Crews who clean settling basins, reservoirs and fish tanks need a tethered underwater vehicle with thrusters. It draws suspended matter off the water through a hose, while the pump stays ashore. Divers are slow at this work, and a pump lowered on a rope cannot be steered.

The pilot works from a console on the bank, often in blind water. The vehicle must hold its place in every direction, look around ahead, find obstacles by other means than sight, and report its speed over the floor. If power fails it must come up by itself. The crew has hand tools and a small hoist, so any thruster must be changeable on site.

The console gives 400 V DC and holds the breaker, contactor and stop button. The five-core tether ends in a female plug for an M16 inlet. No live contact may be within reach when a plug is pulled.

| Item | Target or limit |
|---|---|
| Yearly volume | 10 |
| Length, width, height, without hose and tether plug | 900 x 700 x 550 mm at most |
| Mass in air | 60 kg at most |
| Working depth | 30 m, IP68, proof pressure 4.5 bar |
| Power on board | 2,500 W |
| Thrust ahead and sideways | 100 N at least |
| Thrust up and down | 150 N at least |
| Suction passage | 40 mm free, G1 1/2 female for the hose tail |
| Hose and tether plug, weight in water | 1 kg, carried afloat |
| Camera view | 40 degrees each way, pan and tilt |
| Obstacle range in blind water | 40 m |
| Tether pull, straight up | 1,000 N |
| Hoisting | by slings, hull full of water, snatch factor 1.5 |
| Blow on the nose at 0.5 m/s | 1,250 N |
| Draining once lifted | 30 s |

The designer's answer:

**What the brief asks of the structure**

- Pressure: 4.5 bar from outside on everything dry.
- Hoisting: I budget 51.7 kg, and the hull holds about 50 litres of water. If two of four slings carry it, each takes (51.7 + 50) x 9.81 x 1.5 / 2 = 748 N, or about 750 N.
- The tether pull and the blow on the nose must reach the frame without loading the skins.

**1. A flooded hull round a straight pipe**

A sealed hull would have to carry 4.5 bar over its whole surface. I let the hull flood and keep only the electronics dry. Six holes of 22 mm and four of 16 mm give about 3,100 mm² for filling and draining.

The suction pipe, 50 x 3 mm PVC, runs vertically through the centre. It has no bend to clog, and the hose's weight acts on the middle of the vehicle. A single electronics housing would stand in its way. Two housings of 170 mm lie beside it, power on the left and control on the right, seen from ahead.

**2. Eight thrusters, four of them at 45 degrees**

I estimate 50 N from each ducted propeller. Four level thrusters set square would leave two pulling ahead, or 100 N, with no margin. Set at 45 degrees, all four help: 4 x 50 x 0.707 = 141 N ahead or sideways. Three upright thrusters would just reach 150 N; four at the corners give 200 N and also control roll and pitch. Neighbours turn opposite ways.

**3. Thrusters without a shaft seal**

A sealed motor needs a rotating seal, which wears in dirty water. I use a potted stator and a coated rotor that run wet, with the propeller directly on the shaft.

- Torque: about 0.4 N m needed at 3,500 rpm; the motor gives 0.5 rated and 0.8 peak.
- Bearings: two flanged plastic bushes, lubricated by water. Thrust on a flange is 50 N / 79 mm² = 0.6 MPa.
- Propeller: 76.6 mm in a 79 mm duct, with blade sections that pull alike both ways.
- An upright thruster hangs on a 4 mm aluminium angle. Across its two bolt holes the stress is 50 x 79 / 67 mm³ = 59 MPa.

**4. Three plates as the frame**

The floor plate is 6 mm stainless steel 316, which puts weight low; at 8 mm the vehicle might not lift its hose and plug. The main plate is 10 mm and the top plate 6 mm aluminium 6061-T6. Four posts join the lower two. HDPE saddles clamp the housings between the upper two, drawn together by six M6 tie rods.

Slings pull on four pillars screwed to the top plate, so the deck carries no lifting load: 750 N / 36.6 mm² = 20 MPa in an M8 screw if the slings hang plumb. The tether's grip is shackled to a U-bolt, so its connector takes no pull. The U-bolt lies behind the anchor's rear screws, which take 1,000 x 41 / 30 / 2 = 683 N each, or 34 MPa in M6.

**5. Dry housings that open for the bench**

The tubes are turned aluminium, with two O-rings at each end. At the seal bore the wall is 5 mm: 0.45 x 85 / 5 = 7.7 MPa. Pressure pushes the caps home, so four M4 screws only keep each in place. The 400 V to 24 V converter is screwed to a cap and gives its heat to the water. It meets the chassis through a drawer connector, so no lead ties lid to chassis.

**6. Eyes and ears**

A zoom camera pans and tilts behind a 94 mm acrylic dome. Two small servos turn it, pan through 28 and 42 teeth, tilt directly. The camera weighs 32 g; even 10 mm out of balance it needs 0.003 N m against 0.07 rated. The housing's flange bears on a collar of the nose bracket: 1,250 N / 1,960 mm² = 0.6 MPa. Two knees behind the bracket brace it.

A scanning sonar looks out over the deck, a Doppler velocity log looks through the floor, and a second camera looks astern.

**7. Lift high, weight low**

Rigid closed-cell PVC foam fills the space over and beside the housings; two more blocks have to stand under them. Stainless trim weights bolt under the belly from outside. One displaces 18.7 cm³ and weighs 1.3 N in water. Six are fitted for fresh water.

**8. Processes for ten a year**

- Belly and deck: vacuum-formed ABS, trimmed on a router. This asks for 3 degrees of draft in the belly's pockets, and for inside radii of at least 3.6 mm at the edges of its pockets and scallops.
- Upper shells, ducts, pods, propellers, nose and stern brackets: sintered PA12, which needs no tools. The shells are made in halves and bonded.
- Plates: cut, then drilled and tapped. Housings, caps, shafts and pipe fittings: turned.
- Saddles and shaped foam: routed.
- Bought: motors, bushes, dome, cameras, lamps, sonar, velocity log, servos, converter, speed controllers, wet-mate connectors, seals and fasteners.

**9. Cables and live contacts**

Each thruster has its own lead to a socket in the belly and unplugs from outside. Inside, the cables pass openings in the plates and saddles to wet-mate plugs on the housings' caps. The vehicle's 400 V inlets have male pins in a shroud, and a diode keeps the converter's charge off them. At both 400 V joints outside the housings the live side is female. The link cable, which takes 24 V from the power housing to the control housing, follows the same rule: its plug at the control housing is female, and the socket there has male pins in a shroud. Green leads bond the three housings to the top plate, which carries two zinc anodes.

**Order of assembly**

1. Build and test the thrusters, both housings and the camera.
2. Fit sockets, floor plate, posts, port collar, velocity log, main plate and belly foam in the belly.
3. Lay the housings in their saddles and bond on the foam arches.
4. Fit the top plate with sonar, cameras and lamps; tighten the tie rods.
5. Lower in the suction pipe; add deck foam, tether anchor and plugs.
6. Slide on the shells and bolt the flange; fit the upright thrusters, then the deck.
7. Bolt on the level thrusters from below, then trim in a tank.

**Service**

A level thruster comes off with two M6 screws, the hull closed. An upright one needs the deck's 24 screws out first. The large housings come out only after deck, upright thrusters, shells and top frame; I accept that for a stiff clamp.

**Check against the brief**

- Volume, 10 a year: met; only belly and deck need a forming tool.
- Size: met, 787 x 600 x 460 mm of 900 x 700 x 550.
- Mass: met at the 51.7 kg budget, of 60 kg.
- Depth, IP68 and proof pressure: to be tested on every housing; the makers of lamps, stern camera, sonar and log must be asked for their depth ratings.
- Power: met by the converter's 2,500 W rating. At 0.4 N m and 3,500 rpm the eight shafts take 8 x 147 = 1,176 W, to which losses and about 60 W of electronics are added. All eight motors at their full 300 W would leave only 40 W for losses in their controllers, so the control board must cap their sum; no cap is set yet.
- Thrust: to be tested; estimates are 141 N level and 200 N upright.
- Suction: met, 44 mm bore for 40, and G1 1/2.
- Floating up with hose and plug: to be tested. I estimate 52.9 litres displaced, so at the full budget (52.9 - 51.7 - 1) x 9.81 = 2 N of lift are left. With a floor plate of 8 mm the budget would be 53 kg, and the 1 kg of hose and plug would sink the vehicle with about 10 N; taking off all six weights returns only 7.7 N. The plate of 6 mm saves 0.167 litres x 7 kg/litre x 9.81 = 11.5 N of weight in water, at some cost in stability, and the foam blocks on it are 2 mm taller, which adds 0.4 N. An error of 0.2 litre in my estimate would use up the 2 N, so the tank test must show that it rises with 1 kg hung on it, and stays upright; if not, foam must be added high in the hull, as taking off the low trim weights would make it less stable. The lift that the foam loses at 30 m has still to be deducted.
- View: met, 45 degrees each way on both axes, for 40.
- Obstacle range: met by the sonar's 50 m rating, for 40 m.
- Tether pull, hoisting and blow: to be proof-loaded; the stresses above are low, but leave out slanting slings, which bend the pillars, the pull on the nose bracket's four front inserts (1,250 x 50 / 49 / 4 = 319 N each), and the 2.5 mm between dome and shells as the top plate bends. These must be worked out first.
- Draining: to be tested; about 20 s estimated.
- Thruster change on site: met with hand tools, as under Service.
- Holding place and speed over the floor: to be tested in the tank; the thrusters act along and about all three axes, and the velocity log reports the speed.
- Tether plug: met, M16 inlet with five pins.
- No live contact in reach: met at 400 V and at 24 V. With male pins at both ends, the link cable between the two large housings would show live ones if it were pulled at the control housing first; its female plug there prevents that.

Weak spots: the wet bushes will wear in gritty water (a running test must show when to change them), sea water needs about ten more trim weights, and without power the camera's setting is held by gearing alone, with no brake.

design.py (build123d, millimetres) builds the pieces and their assembly, and ends with product, the parts list, where each made piece names the folder of its shop programs. Its other words: bodies: what moves as one, the first standing still; joins: how the copies of a body hold; joints: a tree, each at 0 in the pose drawn; couples: gears, screws, belts and cables; cables: drawn only; order: each copy with the way it comes from, and how far; show: about six seconds of the product at work; yearly: how many are made in a year; spec: the ratings, loads, sizes and flows of such a product; drives: what moves each axis; tools: tool points with their payload; balances: it walks, flies, swims or balances. Part 1 of 4:

FILE: design.py
import functools
import itertools
import math

from build123d import *


# ROVINS-V3 suction ROV. The nose points to -y; z = 0 is the mouth of the suction port.
UP = (Align.CENTER, Align.CENTER, Align.MIN)
DOWN = (Align.CENTER, Align.CENTER, Align.MAX)
CORNERS = [(-1, -1), (1, -1), (-1, 1), (1, 1)]
CLEAR = {2: 2.4, 3: 3.4, 4: 4.5, 5: 5.5, 6: 6.6, 8: 9, 10: 10.2}  # clearance holes
PILOT = {2.2: 1.7, 2.9: 2.3}  # for thread-forming screws in plastic
THREAD_PITCH = {2: 0.4, 3: 0.5, 4: 0.7, 5: 0.8, 6: 1, 8: 1.25, 10: 1.5, 12: 1, 16: 1.5}

# Levels and axes
FLOOR_Z, CEILING_Z, PARTING_Z, EYE_Z, CROWN_Z = 25, 143, 220, 295, 409
LIFT_X, LIFT_Y, LIFT_Z = 212, 286, 393  # upright thrusters, at the duct's mouth
DRIVE_X, DRIVE_Y, DRIVE_Z, DRIVE_ANGLE = 110, 243, 85, 45  # level thrusters, at the duct's middle
DOME_Y, DOME_R = -362, 47
LAMP_X, LAMP_D = 110, 37
SONAR_Y, SONAR_D, SONAR_TOP = -255, 76, 460
TETHER_Y, TETHER_OPENING = 110, 78
PIPE_D, PIPE_BORE = 50, 44  # PVC pressure pipe 50 x 3
SOCKET_D, SOCKET_TOP = 58, 420  # the hose socket's rim, 2 over the deck, lines the deck's opening of 60
LOG_Y, LOG_WINDOW = -66, 48
STERN_CAMERA_D = 30

# Belly
WALL = 4
BOWL = [(20, 226, 311), (75, 235, 315), (125, 245, 320), (172, 257, 337), (224, 271, 364)]  # z, half width, half length
FULLNESS = 2.45  # of all ovals: 2 would be an ellipse
RIM_X, RIM_Y = 288, 378
KEEL_START, KEEL_RISE = 215, 6  # the floor ends in ramps of this angle
BILGE_R, POCKET_R, CEILING_R, POCKET_EDGE_R, SCALLOP_EDGE_R, DRAFT = 30, 25, 16, 9, 7, 3
KEEL_FLANK_R, TOOL_EDGE_R = 70, 3.6  # the second: the least radius inside, where the sheet lies on the tool
SCOOP_X, SCOOP_Y, SCOOP_LEAN, SCOOP_FLARE = 191, 42, 26, 50  # the hollow in each cheek
SCOOP_DRAIN_OUT, SCOOP_DRAIN_UP, SCOOP_DRAIN_D = 14, 22, 16  # at the foot of each flank of the hollows
POCKET = [(50, 190), (176, 66), (300, 256), (300, 420), (8, 420), (8, 360), (50, 280)]  # plan at the floor
WELL_D = 110
FLOOR_HOLE_CIRCLE, FLOOR_HOLE_D = 150, 22  # with the hollows' drains, 3100 mm2 flood the hull, or empty its 50 litres, in 20 s
FLANGE_BOLT_INSET = 9
SIDE_BOLT_Y, END_BOLT_X, END_INSERT_X = [0, 64, 128, 188], [0, 45], 92
PORT_D, POCKET_PORT_Y = 18, 102  # an open port in each pocket's wall, level with its thruster
DRIVE_PORT_Z, LIFT_PORT_Z = 115, 196  # the ports of the thrusters' sockets
MOUNT_HOLES = [(10, 38), (-36, -36)]  # a level thruster's bolts, outboard and ahead of its pad: a straight key passes duct and pod from below
PAD_PITCH, PAD_HEAD_ROOM = (19, 12), 9  # the heads of the four screws in a thruster's pad lie in holes of the belly
COLLAR_SCREWS = 32  # radius
TRIM_AFT, TRIM_ASIDE, TRIM_PITCH = 87, 43, 30  # a trim station on each pocket's ceiling, from the duct's middle

# Upper shells and deck
CAMBER_R, DECK_T, SHELL_FLANGE_T = 1900, 6, 5
DECK_EDGE_R, LOBE_EDGE_R = 4, 8  # round the deck's top, and under the lobes
HULL_X, HULL_Y, SHOULDER_R, SHOULDER_DROP = 270, 352, 20, 4
BEAM = [(220, 75, 362, 362), (240, 81, 363, 363), (280, 86, 363, 365), (330, 88, 360, 367), (405, 88, 353, 367)]  # z, lobe radius, reach of bow and stern
LOBE_R, WAIST_X, DECK_BOW, DECK_STERN, WAIST_R, LOBE_SWEEP = 85, 174, 353, 364, 35, 27
BAND_X = 95  # where the nose band sweeps out to the lobes
HATCH_X, HATCH_Y = 143, 304  # the shells' opening under the deck
SPINE_H, SPINE_SLOPE, SPINE_X, SPINE_END_X, SPINE_BOW, SPINE_STERN = 9, 20, 130, 94, 347, 357
LOBE_SCREWS, ROW_SCREWS = [(159, 168), (261, 233), (261, 338)], [(153, 70), (153, -35), (157, 354), (157, -341), (64, 332), (64, -315)]  # in each quarter, and on each side
PILLAR_X, PILLAR_Y, PILLAR_OPENING = 129, 198, 22  # the four lifting points
DECK_SCREW_SEAT, DECK_SEAT_T = 9, 3
BOSS_D, BOSS_L, INSERT_D, INSERT_L, INSERT_SUNK = 12, 15, 5, 8, 1.5  # heat-set inserts M4
BRACKET_BAY, SEAM_RIB = 44, 10
EYE_GAP = 2.5  # round dome, lamps and stern camera, which the frame carries clear of the shells
NOSE_DIMPLES = [(78, 296, 18, 30, 359), (78, 252, 46, 15, 360.5)]  # beside the dome: x, z, width, height, and reach of the floor
LOBE_DRAIN_R, LOBE_DRAIN_ANGLES, LOBE_DRAIN_D = 65, [-20, 35, 90], 5  # under each lobe, round its well
TOP_PLATE_Z, TOP_PLATE_T = 345, 6


def around(points):
    """The points of one quarter, in all four."""
    return [(sx * x, sy * y) for sx, sy in CORNERS for x, y in points]


def polar(radius, angles):
    return [(radius * math.cos(math.radians(a)), radius * math.sin(math.radians(a))) for a in angles]


def mirrored(points):
    """A closed outline from the corners of its rear right quarter, listed from the stern forward."""
    side = [*points, *[(x, -y) for x, y in reversed(points)]]
    return [*[(-x, y) for x, y in side], *reversed(side)]


def tapped(d, depth):
    """A blind tapped hole at each location, with two pitches of core hole under it."""
    Cylinder(d / 2, depth, align=DOWN, mode=Mode.SUBTRACT)
    Cylinder((d - THREAD_PITCH[d]) / 2, depth + 2 * THREAD_PITCH[d], align=DOWN, mode=Mode.SUBTRACT)


def cut_flats(across, foot):
    """Two flats on a round piece, at +x and -x, from the height foot upward."""
    with Locations((0, 0, foot)):
        with PolarLocations(across / 2, 2):
            Box(across, across, across, align=(Align.MIN, Align.CENTER, Align.MIN), mode=Mode.SUBTRACT)


def lathe_section(outside, inside=()):
    """The half section of a turned piece from its outside and its bore, both as (r, z) with z rising."""
    with BuildSketch(Plane.XZ) as section:
        Polygon(*outside, *reversed(inside or [(0, outside[0][1]), (0, outside[-1][1])]), align=None)
    return section.sketch


def oval(a, b):
    turns = [math.tau * k / 48 for k in range(48)]
    reach = [(abs(math.cos(t)) ** FULLNESS + abs(math.sin(t)) ** FULLNESS) ** (-1 / FULLNESS) for t in turns]
    points = [(a * r * math.cos(t), b * r * math.sin(t), 0) for t, r in zip(turns, reach)]
    return Face(Wire([Edge.make_spline(points, periodic=True, parameters=list(range(49)))]))


def on_oval(u, a, b):
    """The other coordinate of the oval where one is u; a is the half axis along u."""
    return b * (1 - (abs(u) / a) ** FULLNESS) ** (1 / FULLNESS)


def camber_z(x, y, lift=0):
    """Height of the deck's underside, or of a face that lies lift above it."""
    return CROWN_Z - CAMBER_R + math.sqrt((CAMBER_R - DECK_T + lift) ** 2 - x * x - y * y)


def camber(lift=0, low=PARTING_Z - 20):
    """All that lies under that face."""
    with BuildPart() as cap:
        with Locations((0, 0, low)):
            Box(2 * RIM_X + 60, 2 * RIM_Y + 60, 400, align=UP)
        with Locations((0, 0, CROWN_Z - CAMBER_R)):
            Sphere(CAMBER_R - DECK_T + lift, rotation=(0, 90, 0), mode=Mode.INTERSECT)
    return cap.part


BOLT_X, BOLT_Y = RIM_X - FLANGE_BOLT_INSET, RIM_Y - FLANGE_BOLT_INSET
NUT_BOLTS = sorted({*around([(on_oval(y, BOLT_Y, BOLT_X), y) for y in SIDE_BOLT_Y] + [(x, on_oval(x, BOLT_X, BOLT_Y)) for x in END_BOLT_X])})
INSERT_BOLTS = around([(END_INSERT_X, on_oval(END_INSERT_X, BOLT_X, BOLT_Y))])
FLOOR_HOLES = polar(FLOOR_HOLE_CIRCLE, range(30, 360, 60))
WELLS = around([(LIFT_X, LIFT_Y)])


DECK_SCREWS = around(LOBE_SCREWS) + [(s * x, y) for s in (-1, 1) for x, y in ROW_SCREWS]
SCREW_SEATS = [(x, y, camber_z(x, y, SPINE_H * (abs(x) < SPINE_END_X))) for x, y in DECK_SCREWS]  # on the deck's underside
PILLARS = around([(PILLAR_X, PILLAR_Y)])

# A thruster's own frame: z along the shaft toward the spinner from the duct's mouth, x toward its pad.
DUCT_L = 56
LIFT_FRAMES = [Plane((sx * LIFT_X, sy * LIFT_Y, LIFT_Z), (-sx, -sy, 0), (0, 0, 1)) for sx, sy in CORNERS]
DRIVE_WAYS = [Vector(-sx * math.sin(math.radians(DRIVE_ANGLE)), sy * math.cos(math.radians(DRIVE_ANGLE))) for sx, sy in CORNERS]
DRIVE_FRAMES = [Plane(Vector(sx * DRIVE_X, sy * DRIVE_Y, DRIVE_Z) + way * DUCT_L / 2, (0, 0, 1), way) for (sx, sy), way in zip(CORNERS, DRIVE_WAYS)]
PAD_Z = -28
PAD_HOLES = [(sy * PAD_PITCH[0] / 2, PAD_Z + sz * PAD_PITCH[1] / 2) for sy, sz in CORNERS]
PAD_HEADS = [tuple(f.from_local_coords((0, y, z)))[:2] for f in DRIVE_FRAMES for y, z in PAD_HOLES]
MOUNT_BOLTS = [tuple(f.from_local_coords((0, sx * sy * out, PAD_Z + ahead)))[:2] for f, (sx, sy) in zip(DRIVE_FRAMES, CORNERS) for out, ahead in MOUNT_HOLES]
COLLAR_BOLTS = polar(COLLAR_SCREWS, range(45, 360, 90))
# A trim station's own frame: z down from the ceiling, x along its thruster.
TRIM_STATIONS = [Plane(Vector(sx * DRIVE_X, sy * DRIVE_Y, CEILING_Z) - way * TRIM_AFT + Vector(-way.Y, way.X) * sx * sy * TRIM_ASIDE, way, (0, 0, -1)) for (sx, sy), way in zip(CORNERS, DRIVE_WAYS)]
TRIM_HOLES = [(s * TRIM_PITCH / 2, 0) for s in (1, -1)]
TRIM_BOLTS = [tuple(station.from_local_coords(hole))[:2] for station in TRIM_STATIONS for hole in TRIM_HOLES]


def wall_ports(sx, sy):
    """One corner's ports in the belly: for the level and the upright thruster's socket, and the open one; z points out of the wall."""
    (x0, y0), (x1, y1) = POCKET[1:3]
    out, inward = Vector(-sx * (y1 - y0), sy * (x1 - x0)).normalized(), Vector(-sx, -sy).normalized()
    foot = Vector(sx * (x0 + (x1 - x0) * (POCKET_PORT_Y - y0) / (y1 - y0)), sy * POCKET_PORT_Y, FLOOR_Z)
    level, free = (Plane(foot + (out * math.tan(math.radians(DRAFT)) + (0, 0, 1)) * (z - FLOOR_Z), (0, 0, -1), out) for z in (DRIVE_PORT_Z, DRIVE_Z))
    return level, Plane(Vector(sx * LIFT_X, sy * LIFT_Y, LIFT_PORT_Z) + inward * (WELL_D / 2 + 3), (0, 0, -1), -inward), free


def pocket(inset):
    """The room of one level thruster."""
    with BuildPart() as room:
        with BuildSketch(Plane.XY.offset(FLOOR_Z - 10)) as outline:
            Polygon(*POCKET, align=None)
            offset(amount=inset + 10 * math.tan(math.radians(DRAFT)), kind=Kind.INTERSECTION)
            fillet(outline.vertices().sort_by_distance(POCKET[-1])[1:], POCKET_R + inset)
            fillet(outline.vertices().sort_by_distance(POCKET[-1])[0], KEEL_FLANK_R - inset)
        extrude(amount=CEILING_Z + inset - FLOOR_Z + 10, taper=DRAFT)
        fillet(room.edges().group_by(Axis.Z)[-1], CEILING_R + inset)
    return room.part


SCOOP = Plane(Pos(SCOOP_X, 0, FLOOR_Z) * Rot(0, SCOOP_LEAN, 0))


def scoop_drain(sx, sy):
    """The drain in one flank of a hollow; z points out of the wall."""
    u, v = polar(1, [SCOOP_FLARE])[0]
    spot = SCOOP.from_local_coords((SCOOP_DRAIN_OUT * u, SCOOP_Y + SCOOP_DRAIN_OUT * v, SCOOP_DRAIN_UP))
    out = SCOOP.x_dir * v - SCOOP.y_dir * u
    return Plane((sx * spot.X, sy * spot.Y, spot.Z), z_dir=(sx * out.X, sy * out.Y, out.Z))


def scoop(inset):
    """The hollow in the right cheek, between its two legs."""
    flare = 80 * math.tan(math.radians(SCOOP_FLARE))
    with BuildPart() as room:
        with BuildSketch(SCOOP.offset(-20)) as outline:
            Polygon((0, SCOOP_Y), (0, -SCOOP_Y), (80, -SCOOP_Y - flare), (80, SCOOP_Y + flare), align=None)
            offset(amount=inset, kind=Kind.INTERSECTION)
            fillet(outline.vertices().group_by(Axis.X)[0], POCKET_R + inset)
        extrude(amount=200)
    return room.part


def creases(body):
    """The sharp edges of a bowl, without those of its top."""
    normals, top = {}, body.faces().sort_by(Axis.Z)[-1]
    for face in body.faces() - [top]:
        for edge in face.edges():
            normals.setdefault(edge, []).append(face.normal_at(edge @ 0.5))
    return [edge for edge, pair in normals.items() if pair[0].get_angle(pair[-1]) > 5]


@functools.cache
def bowl(inset):
    """The belly under its flange as one body; at the wall's inset it is the room inside."""
    top, floor = PARTING_Z - WALL + inset, FLOOR_Z + inset
    tip = floor + (RIM_Y - KEEL_START) * math.tan(math.radians(KEEL_RISE))
    right = pocket(inset)
    left = right.mirror(Plane.YZ)
    with BuildPart() as body:
        for k, (z, a, b) in enumerate(BOWL):
            below, above = BOWL[max(k - 1, 0)], BOWL[min(k + 1, len(BOWL) - 1)]
            lean = [math.hypot(1, (above[i] - below[i]) / (above[0] - below[0])) for i in (1, 2)]
            with BuildSketch(Plane.XY.offset(z)):
                add(oval(a - inset * lean[0], b - inset * lean[1]))
        loft()
        with BuildSketch(Plane.YZ) as profile:
            Polygon((-RIM_Y, tip), (-KEEL_START, floor), (KEEL_START, floor), (RIM_Y, tip), (RIM_Y, top), (-RIM_Y, top), align=None)
            fillet(profile.vertices().group_by(Axis.Y)[0], 100)
        extrude(amount=RIM_X, both=True, mode=Mode.INTERSECT)
        fillet([e for e in body.edges() if e.geom_type == GeomType.BSPLINE and e.bounding_box().max.Z < tip], BILGE_R - inset)
        add([right, left, right.mirror(Plane.XZ), left.mirror(Plane.XZ)], mode=Mode.SUBTRACT)
        fillet(creases(body.part), POCKET_EDGE_R - inset)
        add([scoop(inset), scoop(inset).mirror(Plane.YZ)], mode=Mode.SUBTRACT)
        with Locations(*[(x, y, PARTING_Z + 1) for x, y in WELLS]):  # scallops for the upright thrusters' wash
            Cone(WELL_D / 2 + 2 + inset + 100 * math.tan(math.radians(DRAFT)), WELL_D / 2 + 2 + inset, 100, align=DOWN, mode=Mode.SUBTRACT)
        fillet(creases(body.part), max(SCALLOP_EDGE_R - inset, TOOL_EDGE_R))
    return body.part


def belly_rim():
    with BuildSketch() as rim:
        add(oval(RIM_X, RIM_Y))
        with Locations(*WELLS):
            Circle(WELL_D / 2, mode=Mode.SUBTRACT)
        with Locations(*NUT_BOLTS, *INSERT_BOLTS):
            Circle(CLEAR[4] / 2, mode=Mode.SUBTRACT)
    return rim.face()


def make_belly():
    """Vacuum formed in one piece: the outer and the inner skin, closed by the flange."""
    skins, flange = [], []
    for inset in (0, WALL):
        top = bowl(inset).faces().sort_by(Axis.Z)[-1]
        skins += bowl(inset).faces() - [top]
        rim = Pos(0, 0, PARTING_Z - WALL + inset) * belly_rim()
        flange.append(Face(rim.outer_wire(), [top.outer_wire(), *rim.inner_wires()]))
    edge = [Face.extrude(e, (0, 0, -WALL)) for e in rim.edges()]
    with BuildPart() as belly:
        add(Solid(Shell([*skins, *flange, *edge])))
        with BuildSketch(Plane.XY.offset(FLOOR_Z - 1)):
            Circle(PIPE_D / 2 + 0.5)
            with Locations((0, LOG_Y)):
                Circle(LOG_WINDOW / 2)
            with Locations(*FLOOR_HOLES):
                Circle(FLOOR_HOLE_D / 2)
            with Locations(*COLLAR_BOLTS):
                Circle(CLEAR[4] / 2)
        with BuildSketch(Plane.XY.offset(CEILING_Z - 1)):
            with Locations(*MOUNT_BOLTS, *TRIM_BOLTS):
                Circle(CLEAR[6] / 2)
            with Locations(*PAD_HEADS):
                Circle(PAD_HEAD_ROOM / 2)
        extrude(amount=WALL + 2, mode=Mode.SUBTRACT)
        with Locations(*[port for corner in CORNERS for port in wall_ports(*corner)]):
            Cylinder(PORT_D / 2, 4 * WALL, mode=Mode.SUBTRACT)
        with Locations(*[scoop_drain(*corner) for corner in CORNERS]):
            Cylinder(SCOOP_DRAIN_D / 2, 4 * WALL, mode=Mode.SUBTRACT)
    return belly.part


def plan(lobe_r, bow, stern, waist_x):
    """The H of deck and shells: four lobes, the bands between them, and the waist."""
    sweep = math.radians(LOBE_SWEEP)
    lobe = [Vector(LIFT_X + lobe_r * math.cos(a), LIFT_Y + lobe_r * math.sin(a)) for a in (sweep - math.pi / 2, 0, math.pi / 2)]
    corner = Vector(waist_x, lobe[0].Y - (lobe[0].X - waist_x) * math.tan(sweep))
    leg = WAIST_R * math.tan(math.pi / 4 - sweep / 2)
    with BuildSketch() as outline:
        with BuildLine():
            Line((waist_x, 0), corner - Vector(0, leg))
            bend = TangentArc(corner - Vector(0, leg), corner + Vector(math.cos(sweep), math.sin(sweep)) * leg, tangent=(0, 1))
            Line(bend @ 1, lobe[0])
            ThreePointArc(*lobe)
            mirror(about=Plane.XZ)
            Spline(lobe[2], (BAND_X + 15, bow + 2), (0, stern), tangents=[(-1, 0), (-1, 0)])
            Spline((lobe[2].X, -lobe[2].Y), (BAND_X, 1 - bow), (0, -bow), tangents=[(-1, 0), (-1, 0)])
            mirror(about=Plane.YZ)
        make_face()
    return outline.face()


def deck_form(lift):
    """All that lies under the deck's underside, or under its top: the camber and the raised spine."""
    slope, spread = math.tan(math.radians(SPINE_SLOPE + 4)), lift * math.tan(math.radians(SPINE_SLOPE))
    with BuildPart() as form:
        for k in range(-3, 4):
            y = k * (SPINE_STERN + 30) / 3
            x = SPINE_X + spread - (SPINE_X - SPINE_END_X) * (y / SPINE_BOW) ** 2
            with BuildSketch(Plane.XZ.offset(-y)):
                z = camber_z(x, y, lift)
                Polygon((-x - 30, z - 30 * slope), (x + 30, z - 30 * slope), (x - 50, z + 50 * slope), (50 - x, z + 50 * slope), align=None)
        loft()
        bow, stern = (y + lift * math.tan(math.radians(SPINE_SLOPE)) for y in (SPINE_BOW, SPINE_STERN))
        ramp = math.tan(math.radians(SPINE_SLOPE + 10))
        with BuildSketch(Plane.YZ):
            Polygon(*[(way * (y + run), camber_z(0, y, lift) - run * ramp) for way, y, run in ((-1, bow, 60), (1, stern, 60), (1, stern, -150), (-1, bow, -150))], align=None)
        extrude(amount=RIM_X, both=True, mode=Mode.INTERSECT)
        add(camber(lift + SPINE_H), mode=Mode.INTERSECT)
        add(camber(lift))
    return form.part


DECK_OPENINGS = [*[(x, y, WELL_D) for x, y in WELLS], (0, SONAR_Y, SONAR_D + 2), (0, 0, SOCKET_D + 2), (0, TETHER_Y, TETHER_OPENING), *[(x, y, PILLAR_OPENING) for x, y in PILLARS]]


def wall_tops(blank):
    """The upper edges of the upright walls of the deck's blank."""
    return [edge for face in blank.faces() if abs(face.normal_at().Z) < 0.001 for edge in face.edges() if edge.bounding_box().min.Z > EYE_Z + 1]


def deck_blank():
    """All that lies under the deck's top, within its rounded edge."""
    top = deck_form(DECK_T)
    with BuildPart() as blank:
        with BuildSketch(Plane.XY.offset(EYE_Z)):
            add(plan(LOBE_R, DECK_BOW, DECK_STERN, WAIST_X))
        extrude(amount=SONAR_TOP - EYE_Z)
        add(top, mode=Mode.INTERSECT)
        fillet(wall_tops(blank.part), DECK_EDGE_R)
    return blank.part


def make_deck():
    blank, inner = deck_blank(), deck_form(0)
    with BuildPart() as deck:
        add(blank)
        add(inner, mode=Mode.SUBTRACT)
        with BuildSketch(Plane.XY.offset(EYE_Z)):
            for x, y, d in DECK_OPENINGS:
                with Locations((x, y)):
                    Circle(d / 2)
            with Locations(*DECK_SCREWS):
                Circle(CLEAR[4] / 2)
        extrude(amount=SONAR_TOP - EYE_Z, mode=Mode.SUBTRACT)
        with Locations(*[(x, y, z + DECK_SEAT_T) for x, y, z in SCREW_SEATS]):
            Cylinder(DECK_SCREW_SEAT / 2, 2 * DECK_T, align=UP, mode=Mode.SUBTRACT)
    return deck.part


def upper_body(inset):
    """The upper hull as one body: the oval with its shoulders, and the H with its lobes."""
    shoulder, top = camber(-SHOULDER_DROP - inset), camber(-inset)
    sections = [Pos(0, 0, z + inset * (z == PARTING_Z)) * plan(r - inset, bow - inset, stern - inset, WAIST_X + 2 - inset) for z, r, bow, stern in BEAM]
    with BuildPart() as beam:
        loft(sections)
        fillet(beam.faces().sort_by(Axis.Z)[0].edges(), LOBE_EDGE_R - inset)
        add(top, mode=Mode.INTERSECT)
    with BuildPart() as body:
        with BuildSketch(Plane.XY.offset(PARTING_Z - inset)):
            add(oval(HULL_X - inset, HULL_Y - inset))
        extrude(amount=CROWN_Z)
        add(shoulder, mode=Mode.INTERSECT)
        fillet(body.faces().filter_by(GeomType.SPHERE).edges(), SHOULDER_R - inset)
        add(beam.part)
    return body.part


@functools.cache
def shell_side():
    """The right side of the upper hull, before it is parted at mid-length."""
    outer, inner = upper_body(0), upper_body(WALL)
    seats = [s for s in SCREW_SEATS if s[0] > 0]
    inserts = [(x, y, PARTING_Z) for x, y in INSERT_BOLTS if x > 0]
    wells = [w for w in WELLS if w[0] > 0]
    with BuildPart() as posts:  # the wells' tubes and the bosses of the deck screws
        with Locations(*[(x, y, PARTING_Z + 1) for x, y in wells]):
            Cylinder(WELL_D / 2 + 3, CROWN_Z, align=UP)
        with Locations(*[(x, y, z - BOSS_L) for x, y, z in seats]):
            Cylinder(BOSS_D / 2, 2 * BOSS_L, align=UP)
        add(camber(-1), mode=Mode.INTERSECT)
        with Locations(*[(x, y, z - BOSS_L - 1) for x, y, z in seats if x < SPINE_END_X]):  # these reach up into the spine
            Cylinder(BOSS_D / 2 - 0.5, 2 * BOSS_L, align=UP)
        add(camber(SPINE_H), mode=Mode.INTERSECT)
    with BuildPart() as shell:
        Box(RIM_X + 20, 2 * RIM_Y + 20, CROWN_Z, align=(Align.MIN, Align.CENTER, Align.MIN))
        add(outer, mode=Mode.INTERSECT)
        with BuildSketch(Plane.XY.offset(PARTING_Z)):
            add(oval(RIM_X, RIM_Y))
            split(bisect_by=Plane.YZ)
        extrude(amount=SHELL_FLANGE_T)
        add(inner, mode=Mode.SUBTRACT)
        add(posts.part)
        with Locations(*[(x, y, z + 1) for x, y, z in inserts]):
            Cylinder(INSERT_D - 0.5, INSERT_L + 3, align=UP)
        with BuildSketch(Plane.XZ):  # ribs at the seam between front and rear
            edge = HULL_X - WALL + 1
            Polygon((edge - SEAM_RIB, PARTING_Z + 5), (edge, PARTING_Z + 5), (edge, 360), (edge - 14, camber_z(edge - 14, 0, -SHOULDER_DROP - 3)), (edge - 32, camber_z(edge - 32, 0, -SHOULDER_DROP - 3)), (edge - SEAM_RIB, 355), align=None)
        extrude(amount=WALL, both=True)
        with Locations(*[(x, y, PARTING_Z - 1) for x, y in wells]):
            Cylinder(WELL_D / 2, CROWN_Z, align=UP, mode=Mode.SUBTRACT)
        with BuildSketch(Plane.XY.offset(TOP_PLATE_Z + 2)):  # the hatch, and the bays of the thrusters' brackets
            RectangleRounded(2 * HATCH_X, 2 * HATCH_Y, 15)
            for x, y in wells:
                with Locations((x, y)):
                    Rectangle(110, BRACKET_BAY, align=(Align.MIN, Align.CENTER), rotation=math.copysign(135, -y))
        extrude(amount=100, mode=Mode.SUBTRACT)
        with Locations(*[(x, y, z - INSERT_SUNK - INSERT_L - 2) for x, y, z in seats]):
            Cylinder(INSERT_D / 2, BOSS_L, align=UP, mode=Mode.SUBTRACT)
        with Locations(*inserts):
            Cylinder(INSERT_D / 2, INSERT_L + 2, align=UP, mode=Mode.SUBTRACT)
        with Locations(*[(x, y, PARTING_Z) for x, y in NUT_BOLTS if x >= 0]):
            Cylinder(CLEAR[4] / 2, SHELL_FLANGE_T, align=UP, mode=Mode.SUBTRACT)
        with Locations(*[(LIFT_X + x, sy * (LIFT_Y + y), PARTING_Z) for x, y in polar(LOBE_DRAIN_R, LOBE_DRAIN_ANGLES) for sy in (1, -1)]):
            Cylinder(LOBE_DRAIN_D / 2, 2 * SHELL_FLANGE_T, align=UP, mode=Mode.SUBTRACT)
    return shell.part


# The front and the rear shell are each sintered in halves and bonded on the centre line
@functools.cache
def make_front_shell_right():
    with BuildPart() as shell:
        split(shell_side(), Plane.XZ, Keep.TOP)
        with BuildSketch(Plane.XZ.offset(HULL_Y - 30)):
            with Locations((0, EYE_Z)):
                Circle(DOME_R + EYE_GAP)
            with Locations((LAMP_X, EYE_Z)):
                Circle(LAMP_D / 2 + EYE_GAP)
        extrude(amount=60, mode=Mode.SUBTRACT)
        for x, z, width, height, reach in NOSE_DIMPLES:
            with BuildSketch(Plane.XZ.offset(reach)):
                with Locations((x, z)):
                    SlotOverall(max(width, height), min(width, height), rotation=90 * (height > width))
            extrude(amount=2 * WALL, mode=Mode.SUBTRACT)
    return shell.part


def make_front_shell_left():
    with BuildPart() as shell:
        mirror(make_front_shell_right(), Plane.YZ)
    return shell.part


@functools.cache
def make_rear_shell_right():
    with BuildPart() as shell:
        split(shell_side(), Plane.XZ, Keep.BOTTOM)
        with BuildSketch(Plane.XZ.offset(30 - HULL_Y)):  # the stern camera's opening
            with Locations((0, EYE_Z)):
                Circle(STERN_CAMERA_D / 2 + EYE_GAP)
        extrude(amount=-60, mode=Mode.SUBTRACT)
    return shell.part


def make_rear_shell_left():
    with BuildPart() as shell:
        mirror(make_rear_shell_right(), Plane.YZ)
    return shell.part


# Thruster: a flooded outer-rotor motor in a pod, driving the propeller directly
DUCT_OUTSIDE = [(42, 0), (51, -34), (49, -DUCT_L)]  # r, z
DUCT_BORE, DUCT_MOUTH = 79, 84
PAD_X, PAD_SIZE, PAD_HOLE = 52, (30, 23), INSERT_L + 1  # pad with four M4 inserts
ARM_ANGLES, ARM_T, LUG_R, LUG_W, LUG_Z, LUG_T = [45, 135, 225, 315], 4, 44.5, 8, -50, 4
POD_D, POD_BORE, POD_END, TAIL_END, TAIL_R, TAIL_WALL = 56, 50.4, -114, -136, 11, 5
POD_SEAM, POD_VENT_Z = 0.5, -82  # the seam stays open, so the tail screws clamp guide and bearing tube; the vent is a level pod's highest point
GUIDE_T, GUIDE_PLAY, GUIDE_CUP, GUIDE_SLOT, GUIDE_WATER = 8, 0.5, (14.6, 9), 6, (4, 6)  # the cup over the collar and the water ways: across and deep
SLEEVE_Z = POD_END + GUIDE_T  # the bearing tube's back
POD_NOSE = [(10, -29), (20, -44), (26.5, -61), (POD_D / 2, -78)]
POD_SCREWS, TAIL_SEAT, TAIL_BORE, TAIL_SEAT_D = 22, -118, 34, 6.5  # radius of the three tail screws, and where their heads bear
SHAFT_D, SHAFT_END, SHAFT_STEP, SHAFT_TIP, SHAFT_THREAD, PIN_D, PIN_L, PIN_Z = 5.95, -114, -15, -3, 5, 2, 12, -25
SLEEVE_D, SLEEVE_TIP, SLEEVE_FLANGE, SLEEVE_FLANGE_T, BUSH_D, BUSH_BORE, BUSH_GRIP = 11.95, -58, 50, 4, 8, 6, 0.05
FLOOD_R, SLEEVE_FLOOD_R, FLOOD_D, FLOOD_ANGLES = 13, 15.5, 3, (120, 240)
WIRE_D, LEAD_X, LEAD_HOLE, LEAD_MOUTH, LEAD_BEND = 2.4, 11.5, 7, 8, 9  # three wires of 1.5 mm2 make a bundle of 5.2
STATOR_D, STATOR_TOP, ROTOR_D, ROTOR_RIM, ROTOR_HUB = 28, -62, 36, -95, -45
ROTOR_VENTS, ROTOR_VENT_R, ROTOR_VENT_D = 6, 10.5, 4
SHAFT_COLLAR_D, SHAFT_COLLAR_BORE, SHAFT_COLLAR_L, SHAFT_COLLAR_Z = 13, 6, 6, SLEEVE_Z - 1.2
FLAT_X, FLAT_L, FLATS = 2.5, 5, [ROTOR_HUB - 3.5, SHAFT_COLLAR_Z - SHAFT_COLLAR_L / 2]  # under the set screws of rotor and collar
HUB_Z, HUB_L, HUB_D, SPINNER_D, SPINNER_L = -27, 16, 19, 14, 20
PITCH = 75  # in its duct, at 3500 rpm: about 50 N for 0.4 N m
BLADE = [(5, 11, 5), (14, 19, 3.9), (23, 28, 2.9), (32, 30, 2.1), (41, 19, 1.5)]  # radius, chord, thickness
BLADE_EDGE, TIP_GAP = 0.8, 1.2  # the gap between blade and duct
MOUNT_OUTLINE, MOUNT_R, MOUNT_T = [(20, 48), (-2, 48), (-46, -26), (-46, -45), (-10, -45), (20, -20)], 8, CEILING_Z - DRIVE_Z - PAD_X
MOUNT_DRILLED = [(MOUNT_HOLES, CLEAR[6], False), ([(y, z - PAD_Z) for y, z in PAD_HOLES], CLEAR[4], False)]
ANGLE_H, ANGLE_W, ANGLE_T, ANGLE_L, ANGLE_BOLTS = 25, 40, 4, 36, (27, 20)  # aluminium angle 40 x 25 x 4


def make_duct():
    with BuildPart() as duct:
        with BuildSketch(Plane.XZ) as section:
            with BuildLine():
                ThreePointArc(*DUCT_OUTSIDE)
                Polyline(DUCT_OUTSIDE[0], (DUCT_BORE / 2, 0), (DUCT_BORE / 2, 14 - DUCT_L))
                TangentArc((DUCT_BORE / 2, 14 - DUCT_L), (DUCT_MOUTH / 2, -DUCT_L), tangent=(0, -1))
                Line((DUCT_MOUTH / 2, -DUCT_L), DUCT_OUTSIDE[2])
            make_face()
            fillet(section.vertices().group_by(Axis.Y)[-1], 1)
        revolve()
        with BuildSketch(Plane.YZ.offset(PAD_X)):
            with Locations((0, PAD_Z)):
                RectangleRounded(*PAD_SIZE, 4)
        extrude(amount=-9)
        with Locations(*[Plane((PAD_X, y, z), z_dir=(1, 0, 0)) for y, z in PAD_HOLES]):
            Hole(INSERT_D / 2, PAD_HOLE)
        with Locations((0, 0, LUG_Z)):
            with PolarLocations(LUG_R, 4, ARM_ANGLES[0]):
                with Locations((3.2 - 5, 0)):
                    Box(10, LUG_W + 0.4, 10, align=DOWN, mode=Mode.SUBTRACT)
                Cylinder(PILOT[2.2] / 2, 8, align=UP, mode=Mode.SUBTRACT)
    return duct.part


def make_motor_pod():
    with BuildPart() as pod:
        with BuildSketch(Plane.XZ):
            with BuildLine():
                Spline(*POD_NOSE, tangents=[(0.6, -0.8), (0, -1)])
                Polyline(POD_NOSE[-1], (POD_D / 2, POD_END + POD_SEAM), (0, POD_END + POD_SEAM), (0, POD_NOSE[0][1]), POD_NOSE[0])
            make_face()
        revolve()
        for angle in ARM_ANGLES:
            with BuildSketch(Plane.XZ.rotated((0, 0, angle))):
                Polygon((18, -46), (38, LUG_Z), (41, LUG_Z), (41, -DUCT_L), (22, -69), align=None)
            extrude(amount=ARM_T / 2, both=True)
        with Locations((0, 0, LUG_Z)):
            with PolarLocations(LUG_R, 4, ARM_ANGLES[0]):
                with Locations((3 - 4, 0)):
                    Box(8, LUG_W, LUG_T, align=DOWN)
                Hole(1.25, LUG_T + 1)
        with BuildSketch(Plane.XZ):
            Polygon((0, -28), (4, -28), (4, -34), (17, -45), (23, -60), (POD_BORE / 2, -78), (POD_BORE / 2, POD_END), (0, POD_END), align=None)
        revolve(mode=Mode.SUBTRACT)
        with BuildSketch(Plane.XY.offset(SLEEVE_Z + SLEEVE_FLANGE_T)):
            with PolarLocations(POD_SCREWS + 1, 3, 60):
                SlotOverall(8.6, 6.6)
        extrude(amount=16)
        with Locations((0, 0, SLEEVE_Z + SLEEVE_FLANGE_T)):
            with PolarLocations(POD_SCREWS, 3, 60):
                Cylinder(PILOT[2.9] / 2, 11, align=UP, mode=Mode.SUBTRACT)
        with Locations(Plane((0, 0, POD_VENT_Z), z_dir=(1, 0, 0))):
            Cylinder(FLOOD_D / 2, POD_D, align=UP, mode=Mode.SUBTRACT)
    return pod.part


def lead_way(out):
    """The S of the lead, or a line that lies so far outside it, as (x, z): from the stator to its start, turning point and end in the gland."""
    turn, end = math.acos(1 - LEAD_X / (2 * LEAD_BEND)), TAIL_END + TAIL_WALL
    rise = LEAD_BEND * math.sin(turn)
    points = [(LEAD_X + out, SLEEVE_Z + SLEEVE_FLANGE_T), (LEAD_X + out, end + 2 * rise), (LEAD_X / 2 + out * math.cos(turn), end + rise - out * math.sin(turn)), (out, end)]
    return points, [(0, -1), (0, -1), (-math.sin(turn), -math.cos(turn)), (0, -1)]


def make_lead_guide():
    """Covers the turning collar and shaft end; the wires are laid into its slot, which the tail cap closes."""
    (top, start, middle, end), ways = lead_way(-GUIDE_SLOT / 2)
    with BuildPart() as guide:
        with Locations((0, 0, SLEEVE_Z)):
            Cylinder(SLEEVE_FLANGE / 2, GUIDE_T, align=DOWN)
            Cylinder((TAIL_BORE - GUIDE_PLAY) / 2, SLEEVE_Z - end[1] - GUIDE_PLAY, align=DOWN)
        chamfer([guide.edges().group_by(Axis.Z)[k][0] for k in (0, -1)], 0.5)
        with Locations((0, 0, SLEEVE_Z)):
            Cylinder(GUIDE_CUP[0] / 2, GUIDE_CUP[1], align=DOWN, mode=Mode.SUBTRACT)
            with PolarLocations(POD_SCREWS, 3, 60):
                Hole(CLEAR[3] / 2, GUIDE_T)
            for angle in FLOOD_ANGLES:  # water comes in to the lower bush, and air leaves the cup
                with Locations(Rot(0, 0, angle)):
                    Box(SLEEVE_FLOOD_R + FLOOD_D, *GUIDE_WATER, align=(Align.MIN, Align.CENTER, Align.MAX), mode=Mode.SUBTRACT)
            with Locations(*polar(FLOOD_R, FLOOD_ANGLES)):
                Hole(FLOOD_D / 2, SLEEVE_Z - TAIL_END)
        with BuildSketch(Plane.XZ):
            with BuildLine():
                Polyline(end, (POD_D / 2, end[1]), (POD_D / 2, top[1]), top, start)
                TangentArc(start, middle, tangent=ways[1])
                TangentArc(middle, end, tangent=ways[2])
            make_face()
        extrude(amount=GUIDE_SLOT / 2, both=True, mode=Mode.SUBTRACT)
    return guide.part


def make_tail_cap():
    with BuildPart() as cap:
        with Locations((0, 0, POD_END)):
            Cylinder(POD_D / 2, POD_END - TAIL_END, align=DOWN)
        fillet(cap.edges().sort_by(Axis.Z)[0], TAIL_R)
        with Locations((0, 0, POD_END)):
            Cylinder(TAIL_BORE / 2, POD_END - TAIL_END - TAIL_WALL, align=DOWN, mode=Mode.SUBTRACT)
            Cylinder(PENETRATOR_THREAD / 2, POD_END - TAIL_END, align=DOWN, mode=Mode.SUBTRACT)
            with PolarLocations(POD_SCREWS, 3, 60):
                Hole(CLEAR[3] / 2, 30)
        with Locations((0, 0, TAIL_SEAT)):
            with PolarLocations(POD_SCREWS, 3, 60):
                Cylinder(TAIL_SEAT_D / 2, 20, align=DOWN, mode=Mode.SUBTRACT)
        with Locations((0, 0, TAIL_END)):  # flood holes
            with PolarLocations(FLOOD_R, 3):
                Cylinder(FLOOD_D / 2, TAIL_WALL, align=UP, mode=Mode.SUBTRACT)
    return cap.part


def make_bearing_tube():
    with BuildPart() as tube:
        with Locations((0, 0, SLEEVE_Z)):
            Cylinder(SLEEVE_FLANGE / 2, SLEEVE_FLANGE_T, align=UP)
            Cylinder(SLEEVE_D / 2, SLEEVE_TIP - SLEEVE_Z, align=UP)
            Cylinder(BUSH_D / 2, SLEEVE_TIP - SLEEVE_Z, align=UP, mode=Mode.SUBTRACT)  # H7 for the two bushes
        ends = tube.edges().filter_by(GeomType.CIRCLE).group_by(Axis.Z)
        chamfer(ends[0] + ends[-1], 0.3)
        with Locations((0, 0, SLEEVE_Z + SLEEVE_FLANGE_T)):
            with PolarLocations(POD_SCREWS, 3, 60):
                Hole(CLEAR[3] / 2, SLEEVE_FLANGE_T)
            with Locations(*polar(SLEEVE_FLOOD_R, FLOOD_ANGLES)):  # water reaches the stator and the bushes through these
                Hole(FLOOD_D / 2, SLEEVE_FLANGE_T)
        with Locations(Plane((LEAD_X, 0, SLEEVE_Z), z_dir=(0, 0, -1))):
            CounterSinkHole(LEAD_HOLE / 2, LEAD_MOUTH / 2, SLEEVE_FLANGE_T, 90)
    return tube.part


def make_bush():
    """As sold, it is over size outside and in; pressed into H7, its bore closes to 6 and leaves the shaft 0.05 of play."""
    with BuildPart() as bush:
        Cylinder(6, 1, align=UP)
        Cylinder((BUSH_D + BUSH_GRIP) / 2, 5, align=DOWN)
        Cylinder((BUSH_BORE + BUSH_GRIP) / 2, 12, mode=Mode.SUBTRACT)
    return bush.part


def make_stator():
    """Nine wound teeth, potted."""
    foot = SLEEVE_Z + SLEEVE_FLANGE_T
    with BuildPart() as stator:
        with Locations((0, 0, foot)):
            Cylinder(STATOR_D / 2, STATOR_TOP - foot, align=UP)
            Cylinder(6, STATOR_TOP - foot, align=UP, mode=Mode.SUBTRACT)
            Cone(6.6, 6, 0.6, align=UP, mode=Mode.SUBTRACT)
        with Locations((0, 0, STATOR_TOP)):
            with PolarLocations(STATOR_D / 2, 9, 20):
                Box(6, 1.6, STATOR_TOP - ROTOR_RIM, align=DOWN, mode=Mode.SUBTRACT)
    return stator.part


def make_rotor():
    """An iron bell with twelve coated magnets, and a hub with a set screw. The vents in its crown let the air out, so the upper bush runs in water."""
    with BuildPart() as rotor:
        with BuildSketch(Plane.XZ):
            r, hub = ROTOR_D / 2, SLEEVE_TIP + 1.2
            Polygon((3, hub), (6, hub), (6, hub + 2), (r - 1.5, hub + 2), (r - 1.5, ROTOR_RIM), (r, ROTOR_RIM), (r, hub + 4), (r - 1, hub + 5), (7, hub + 5), (7, ROTOR_HUB), (3, ROTOR_HUB), align=None)
        revolve()
        with Locations((0, 0, ROTOR_RIM)):
            with PolarLocations(STATOR_D / 2 + 1.6, 12):
                Box(2.2, 6, STATOR_TOP - ROTOR_RIM, align=UP)
        with Locations((0, 0, ROTOR_HUB)):
            with PolarLocations(ROTOR_VENT_R, ROTOR_VENTS, 30):
                Hole(ROTOR_VENT_D / 2, ROTOR_HUB - SLEEVE_TIP)
        with Locations(Plane((0, 0, FLATS[0]), z_dir=(1, 0, 0))):
            Cylinder(1.5, 8, align=UP, mode=Mode.SUBTRACT)
    return rotor.part


def make_propeller_shaft():
    with BuildPart() as shaft:
        with Locations((0, 0, SHAFT_END)):
            Cylinder(SHAFT_D / 2, SHAFT_STEP - SHAFT_END, align=UP)
            Cylinder(SHAFT_THREAD / 2, SHAFT_TIP - SHAFT_END, align=UP)
        ends = shaft.edges().filter_by(GeomType.CIRCLE).group_by(Axis.Z)
        chamfer(ends[0] + ends[-1], 0.5)
        with Locations((0, 0, PIN_Z)):
            Cylinder(PIN_D / 2, PIN_L, rotation=(0, 90, 0), mode=Mode.SUBTRACT)
        with Locations(*[(FLAT_X, 0, z) for z in FLATS]):
            Box(SHAFT_D, SHAFT_D, FLAT_L, align=(Align.MIN, Align.CENTER, Align.CENTER), mode=Mode.SUBTRACT)
    return shaft.part


def make_shaft_collar():
    with BuildPart() as collar:
        Cylinder(SHAFT_COLLAR_D / 2, SHAFT_COLLAR_L, align=DOWN)
        Cylinder(SHAFT_COLLAR_BORE / 2, SHAFT_COLLAR_L, align=DOWN, mode=Mode.SUBTRACT)
        chamfer(collar.edges().filter_by(GeomType.CIRCLE), 0.3)
        with Locations(Plane((0, 0, -SHAFT_COLLAR_L / 2), z_dir=(1, 0, 0))):
            Cylinder(1.5, SHAFT_COLLAR_D, align=UP, mode=Mode.SUBTRACT)
    return collar.part


def blade_section(chord, thickness):
    """A lens with blunt edges, which pulls alike both ways."""
    with BuildSketch() as section:
        with BuildLine():
            for s in (1, -1):
                ThreePointArc((-s * chord / 2, s * BLADE_EDGE / 2), (0, s * thickness / 2), (s * chord / 2, s * BLADE_EDGE / 2))
                Line((s * chord / 2, s * BLADE_EDGE / 2), (s * chord / 2, -s * BLADE_EDGE / 2))
        make_face()
    return section.sketch


@functools.cache
def make_propeller_right():
    with BuildPart() as blade:
        for radius, chord, thickness in BLADE:
            with BuildSketch(Plane.YZ.offset(radius)):
                with Locations((0, HUB_Z + HUB_L / 2)):
                    add(blade_section(chord, thickness), rotation=math.degrees(math.atan(PITCH / math.tau / radius)))
        loft()
        Cylinder(DUCT_BORE / 2 - TIP_GAP, DUCT_L, rotation=(0, 0, 180), align=DOWN, mode=Mode.INTERSECT)
    with BuildPart() as propeller:
        with Locations((0, 0, HUB_Z)):
            Cone(HUB_D / 2, SPINNER_D / 2 + 0.5, HUB_L, align=UP)
        with PolarLocations(0, 3):
            add(blade.part)
        with Locations((0, 0, HUB_Z)):
            Cylinder(3.1, HUB_L, align=UP, mode=Mode.SUBTRACT)
            Box(PIN_L + 1, PIN_D + 0.2, PIN_Z + PIN_D / 2 - HUB_Z, align=UP, mode=Mode.SUBTRACT)  # takes the drive pin
    return propeller.part


def make_propeller_left():
    with BuildPart() as propeller:
        mirror(make_propeller_right(), Plane.XZ)
    return propeller.part


SPINNER_TAP, SPINNER_TIP_R = 9.5, 3
SPINNER_FLATS, SPINNER_FOOT = 12, 3.5  # for a spanner
SPINNER_SHAPE = [(SPINNER_D / 2, 0), (SPINNER_D / 2, 6), (SPINNER_TIP_R * 0.8, SPINNER_L - SPINNER_TIP_R * 0.4), (0, SPINNER_L)]


def make_spinner():
    """The propeller's nut; the drive pin carries the torque."""
    with BuildPart() as spinner:
        with BuildSketch(Plane.XZ):
            with BuildLine():
                Polyline((0, SPINNER_L), (0, 0), *SPINNER_SHAPE[:2])
                TangentArc(*SPINNER_SHAPE[1:3], tangent=(0, 1))
                RadiusArc(*SPINNER_SHAPE[2:], -SPINNER_TIP_R)
            make_face()
        revolve()
        with Locations(Plane.XY.reverse()):
            tapped(SHAFT_THREAD, SPINNER_TAP)
        cut_flats(SPINNER_FLATS, SPINNER_FOOT)
    return spinner.part


def make_thruster_mount():
    """Lies between a level thruster's pad and the pocket's ceiling, turned over for the other hand; x points outboard, y along the shaft."""
    with BuildPart() as mount:
        with BuildSketch() as outline:
            Polygon(*MOUNT_OUTLINE, align=None)
            fillet(outline.vertices(), MOUNT_R)
            circles(*MOUNT_DRILLED)
        extrude(amount=MOUNT_T)
    return mount.part


def make_thruster_bracket():
    """Carries an upright thruster on the top plate; x points inboard from the pad."""
    with BuildPart() as bracket:
        with BuildSketch(Plane.XZ):
            Rectangle(ANGLE_W, ANGLE_T, align=Align.MIN)
            Rectangle(ANGLE_T, ANGLE_H, align=Align.MIN)
        extrude(amount=ANGLE_L / 2, both=True)
        with Locations(*[Plane((ANGLE_T, y, LIFT_Z + z - TOP_PLATE_Z - TOP_PLATE_T), z_dir=(1, 0, 0)) for y, z in PAD_HOLES]):
            Hole(CLEAR[4] / 2, ANGLE_T)
        with Locations((ANGLE_BOLTS[0], 0, ANGLE_T)):
            with GridLocations(0, ANGLE_BOLTS[1], 1, 2):
                Hole(CLEAR[5] / 2, ANGLE_T)
    return bracket.part


PENETRATOR_THREAD, PENETRATOR_BORE, PENETRATOR_HEAD = 10, 7.4, 16


def penetrator(shank, bore=PENETRATOR_BORE, head=PENETRATOR_HEAD):
    """A cable penetrator or gland M10; its head, with an O-ring under it, stands on z = 0."""
    with BuildPart() as body:
        with BuildSketch():
            RegularPolygon(8, 6, major_radius=False)
        extrude(amount=7)
        Cylinder(7, head, align=UP)
        Cylinder(PENETRATOR_THREAD / 2, shank, align=DOWN)
        if bore:
            Cylinder(bore / 2, 2 * (shank + head), mode=Mode.SUBTRACT)
    return body.part


# Frame: three plates, joined by posts below and by the housings' saddles above
FLOOR_PLATE_Z, FLOOR_PLATE_T, FLOOR_PLATE = FLOOR_Z + WALL, 6, [(35, 190), (160, 65)]
MAIN_PLATE_Z, MAIN_PLATE_T, MAIN_PLATE = CEILING_Z + WALL, 10, [(60, 296), (112, 282), (135, 255), (160, 205), (224, 140)]
TOP_PLATE = [(130, 322), (140, 272), (185, 228), (185, 185), (224, 145)]
POST_D, POST_L, POST_TAP, POST_SINK = 20, MAIN_PLATE_Z - FLOOR_PLATE_Z - FLOOR_PLATE_T, 18, 18
POSTS = around([(85, 100)])
HOUSING_X, HOUSING_D, HOUSING_L = 116, 170, 380
SADDLE_Z, SADDLE_Y, SADDLE_T, SADDLE_L, SADDLE_GAP, TIE_X = MAIN_PLATE_Z + MAIN_PLATE_T, 125, 20, 448, 2, 212
HOUSING_Z = (SADDLE_Z + TOP_PLATE_Z) / 2
SADDLE_H = HOUSING_Z - SADDLE_Z - SADDLE_GAP / 2
RACEWAY_X, RACEWAY_W, RACEWAY_H = 29, 32, 34  # the cables' way through the saddles
TIE_BOLTS = [(x, y) for y in (-SADDLE_Y, SADDLE_Y) for x in (-TIE_X, 0, TIE_X)]
TOP_Z = TOP_PLATE_Z + TOP_PLATE_T
BRACKET_BOLTS = [tuple(f.from_local_coords((PAD_X + ANGLE_BOLTS[0], s * ANGLE_BOLTS[1] / 2, 0)))[:2] for f in LIFT_FRAMES for s in (1, -1)]
LOG_D, LOG_H, LOG_FACE_D, LOG_EARS = 60, 28, 34, 74
LOG_BOLTS = [(-LOG_EARS / 2, LOG_Y), (LOG_EARS / 2, LOG_Y)]
TRIM_SIZE, TRIM_T = (80, 26), 10  # 1.3 N each in water; changed from outside with one key, up to four on a station
TRIM_STACKS = [2, 2, 1, 1]  # for fresh water: with wiring, hose and tether plug the vehicle lies level, and 19 N lift it
BELLY_FOAM_X, BELLY_FOAM_SIZE, BELLY_FOAM_R = 125, (130, 104), 15
ANODES, ANODE_D, ANODE_T = [(-55, 262), (55, 262)], 32, 12  # on bare pads of the top plate, to be changed with only the deck off
BOND_STUDS, CAMERA_BOND_STUD = [(-22, 238), (22, 238)], (-102, -245)  # the housings' bonding leads end here, on bare pads
ANCHOR_Z, ANCHOR_D, ANCHOR_T, ANCHOR_PITCH, ANCHOR_SINK, SPACER_D = 394, 100, 6, (60, 30), 13.5, 12
ANCHOR_SCREWS = around([(ANCHOR_PITCH[0] / 2, ANCHOR_PITCH[1] / 2)])
ANCHOR_BOLTS = [(x, TETHER_Y + y) for x, y in ANCHOR_SCREWS]
CONNECTOR_THREAD, CONNECTOR_FLAT, CONNECTOR_PLAY = 16, 7, 0.2  # the flat keeps the tether's socket from turning
STAPLE_Y, STAPLE_SPAN, STAPLE_H, STAPLE_LEG = 26, 28, 22, 17  # a U-bolt M6 in the deck's opening takes the shackle of the tether's grip
STAPLE_HOLES = [(s * STAPLE_SPAN / 2, STAPLE_Y) for s in (1, -1)]
SOCKET_BOLTS = polar(37.5, range(45, 360, 90))

STOOL_H, STOOL_SCREWS = 27, polar(29, range(45, 360, 90))
CLAMP_Y, CLAMP_T, CLAMP_LUG, NOSE_BOLT_X, STERN_BOLT_X = 312, 20, 18, [-92, -58, 58, 92], [-16, 16]
CLAMP_WALL, CLAMP_SLIT = 7, 2
KNEE_X, KNEE_W, KNEE_L, KNEE_TIP, KNEE_BOLT = 46, 20, 39, 16, 30  # two knees behind the nose bracket take a blow on the dome
NOSE_BOLTS = [(x, -CLAMP_Y) for x in NOSE_BOLT_X] + [(s * KNEE_X, KNEE_BOLT + CLAMP_T / 2 - CLAMP_Y) for s in (-1, 1)]
STERN_BOLTS = [(x, CLAMP_Y) for x in STERN_BOLT_X]
CLAMP_BOLTS = NOSE_BOLTS + STERN_BOLTS
TETHER_DROP, SONAR_DROP, DROP_D = (0, 205), (74, -282), 26  # where these cables pass the top plate
WINDOW_X, WINDOW_SIZE, WINDOW_R = 120, (140, 190), 20  # of the top plate, over the housings
PILLAR_D, PILLAR_L, PILLAR_EDGE = 20, 42, 0.3
CAMERA_D = 96

# Drilled holes of the plates: places, diameter, and whether they are tapped
FLOOR_PLATE_HOLES = [(COLLAR_BOLTS + LOG_BOLTS, 4, True)]
MAIN_PLATE_HOLES = [(POSTS, CLEAR[8], False), (TIE_BOLTS + TRIM_BOLTS + MOUNT_BOLTS, 6, True)]
TOP_PLATE_HOLES = [([(x, SONAR_Y + y) for x, y in STOOL_SCREWS], CLEAR[3], False), (CLAMP_BOLTS, CLEAR[5], False), ([*BOND_STUDS, CAMERA_BOND_STUD], 4, True), (BRACKET_BOLTS, 5, True), (ANCHOR_BOLTS + ANODES + SOCKET_BOLTS, 6, True)]


def circles(*groups):
    """Cuts groups of round holes, each (places, diameter), out of the sketch in hand."""
    for places, d, *_ in groups:
        with Locations(*places):
            Circle(d / 2, mode=Mode.SUBTRACT)


def make_floor_plate():
    """Is open over each hole of the belly's floor."""
    with BuildPart() as plate:
        with BuildSketch() as outline:
            Polygon(*mirrored(FLOOR_PLATE), align=None)
            fillet(outline.vertices(), 12)
            circles(([(0, 0)], PIPE_D + 1), ([(0, LOG_Y)], LOG_FACE_D + 2), *FLOOR_PLATE_HOLES)
            for x, y in FLOOR_HOLES:
                run = FLOOR_HOLE_D if abs(x) > 1 else 0  # those near the edge run out through it
                with Locations((x + math.copysign(run, x) / 2, y + math.copysign(run, y) / 2)):
                    if run:
                        SlotCenterToCenter(math.hypot(run, run), FLOOR_HOLE_D + 2, rotation=math.copysign(45, x * y), mode=Mode.SUBTRACT)
                    else:
                        Circle(FLOOR_HOLE_D / 2 + 1, mode=Mode.SUBTRACT)
        extrude(amount=FLOOR_PLATE_T)
        with Locations(*[Plane((x, y, 0), z_dir=(0, 0, -1)) for x, y in POSTS]):
            CounterSinkHole(CLEAR[8] / 2, POST_SINK / 2, counter_sink_angle=90)
    return plate.part


def make_main_plate():
    with BuildPart() as plate:
        with BuildSketch() as outline:
            Polygon(*mirrored(MAIN_PLATE), align=None)
            fillet(outline.vertices(), 20)
            with GridLocations(0, 456, 1, 2):  # the thrusters' cables rise here
                RectangleRounded(90, 112, 12, mode=Mode.SUBTRACT)
            with GridLocations(2 * BELLY_FOAM_X, 0, 2, 1):
                RectangleRounded(*(side + FOAM_PLAY for side in BELLY_FOAM_SIZE), BELLY_FOAM_R, mode=Mode.SUBTRACT)
            RectangleRounded(80, 200, 20, mode=Mode.SUBTRACT)
            circles(*MAIN_PLATE_HOLES)
        extrude(amount=MAIN_PLATE_T)
    return plate.part


def make_top_plate():
    with BuildPart() as plate:
        with BuildSketch() as outline:
            Polygon(*mirrored(TOP_PLATE), align=None)
            with Locations((0, -TOP_PLATE[0][1])):  # the camera's clamp ring stands in this notch
                Rectangle(64, 48, mode=Mode.SUBTRACT)
            fillet(outline.vertices(), 6)
            with GridLocations(2 * WINDOW_X, 0, 2, 1):
                RectangleRounded(*WINDOW_SIZE, WINDOW_R, mode=Mode.SUBTRACT)
            circles(([(0, 0)], SOCKET_D + 1), ([TETHER_DROP, SONAR_DROP], DROP_D), (TIE_BOLTS, CLEAR[6]), (PILLARS, CLEAR[8]), *TOP_PLATE_HOLES)
        extrude(amount=TOP_PLATE_T)
    return plate.part


def chamfered(d, length, edge=0.5):
    """The outside of a plain round piece, as (r, z)."""
    return [(d / 2 - edge, 0), (d / 2, edge), (d / 2, length - edge), (d / 2 - edge, length)]


def make_post():
    with BuildPart() as post:
        revolve(lathe_section(chamfered(POST_D, POST_L)), Axis.Z)
        with Locations(Plane.XY.reverse(), Plane.XY.offset(POST_L)):
            tapped(8, POST_TAP)
    return post.part


def make_saddle():
    """One half of a clamp for both housings; y runs from its foot toward their axes."""
    with BuildPart() as saddle:
        with BuildSketch() as outline:
            Rectangle(SADDLE_L, SADDLE_H, align=(Align.CENTER, Align.MIN))
            circles(([(s * HOUSING_X, HOUSING_Z - SADDLE_Z) for s in (1, -1)], HOUSING_D))
            fillet(outline.vertices(), 2)
            with GridLocations(2 * RACEWAY_X, 0, 2, 1):
                RectangleRounded(RACEWAY_W, 2 * RACEWAY_H, 12, mode=Mode.SUBTRACT)
        extrude(amount=SADDLE_T)
        with Locations(*[Plane((x, 0, SADDLE_T / 2), z_dir=(0, -1, 0)) for x in (-TIE_X, 0, TIE_X)]):
            Hole(CLEAR[6] / 2, SADDLE_H)
    return saddle.part


def make_trim_weight():
    with BuildPart() as weight:
        with BuildSketch():
            SlotOverall(*TRIM_SIZE)
            circles((TRIM_HOLES, CLEAR[6]))
        extrude(amount=TRIM_T)
    return weight.part


def make_deck_pillar():
    """Stands through the deck, tapped M8 right through: its square top is the seat of a lifting eye DIN 580 M8."""
    with BuildPart() as pillar:
        revolve(lathe_section(chamfered(PILLAR_D, PILLAR_L, PILLAR_EDGE)), Axis.Z)
        Cylinder(4, PILLAR_L, align=UP, mode=Mode.SUBTRACT)
    return pillar.part


def connector_section(play=0):
    """The thread of the tether's socket, with its flat."""
    with BuildSketch() as section:
        Circle(CONNECTOR_THREAD / 2 + play)
        with Locations((0, -CONNECTOR_FLAT - play)):
            Rectangle(CONNECTOR_THREAD, 4, align=(Align.CENTER, Align.MAX), mode=Mode.SUBTRACT)
    return section.sketch


def make_anchor_plate():
    """Carries the tether's socket, and behind it the U-bolt that takes the tether's pull."""
    with BuildPart() as plate:
        with BuildSketch():
            Circle(ANCHOR_D / 2)
            add(connector_section(CONNECTOR_PLAY), mode=Mode.SUBTRACT)
            circles((STAPLE_HOLES, CLEAR[6]))
        extrude(amount=ANCHOR_T)
        with Locations(*[(x, y, ANCHOR_T) for x, y in ANCHOR_SCREWS]):
            CounterSinkHole(CLEAR[6] / 2, ANCHOR_SINK / 2, counter_sink_angle=90)
    return plate.part


def make_anchor_spacer():
    with BuildPart() as spacer:
        revolve(lathe_section(chamfered(SPACER_D, ANCHOR_Z - TOP_Z)), Axis.Z)
        Cylinder(CLEAR[6] / 2, ANCHOR_Z - TOP_Z, align=UP, mode=Mode.SUBTRACT)
    return spacer.part


def make_sonar_stool():
    with BuildPart() as stool:
        with BuildSketch():
            Circle(SONAR_D / 2 - 2)
            circles(([(0, 0)], 44), (STOOL_SCREWS, CLEAR[3]))
        extrude(amount=STOOL_H)
        Box(SONAR_D, 16, STOOL_H - 8, align=(Align.MIN, Align.CENTER, Align.MIN), mode=Mode.SUBTRACT)  # for the cable
    return stool.part


def pinch_y(d):
    """How far under a clamp's axis its screw lies."""
    return -d / 2 - 13


def hanging_clamp(rings, bolts, web):
    """Slit rings (x, bore) that hang under the top plate; y is up from their axes."""
    reach = TOP_PLATE_Z - EYE_Z
    with BuildPart() as clamp:
        with BuildSketch():
            Polygon(*web, (bolts[-1] + 10, reach), (bolts[0] - 10, reach), align=None)
            for x, d in rings:
                with Locations((x, 0)):
                    Circle(d / 2 + CLAMP_WALL)
                with Locations((x, pinch_y(d) + 3)):
                    RectangleRounded(CLAMP_LUG, 20, 2)
            for x, d in rings:
                with Locations((x, 0)):
                    Circle(d / 2, mode=Mode.SUBTRACT)
                    Rectangle(CLAMP_SLIT, d + 20, align=(Align.CENTER, Align.MAX), mode=Mode.SUBTRACT)
        extrude(amount=CLAMP_T)
        with Locations(*[Plane((x, pinch_y(d), CLAMP_T / 2), z_dir=(1, 0, 0)) for x, d in rings]):
            Cylinder(CLEAR[4] / 2, CLAMP_LUG, mode=Mode.SUBTRACT)
        with Locations(*[Plane((x, reach, CLAMP_T / 2), z_dir=(0, 1, 0)) for x in bolts]):
            Hole(3, 12)  # heat-set inserts M5
    return clamp.part


NOSE_RINGS, STERN_RINGS = [(-LAMP_X, LAMP_D), (0, CAMERA_D), (LAMP_X, LAMP_D)], [(0, STERN_CAMERA_D)]
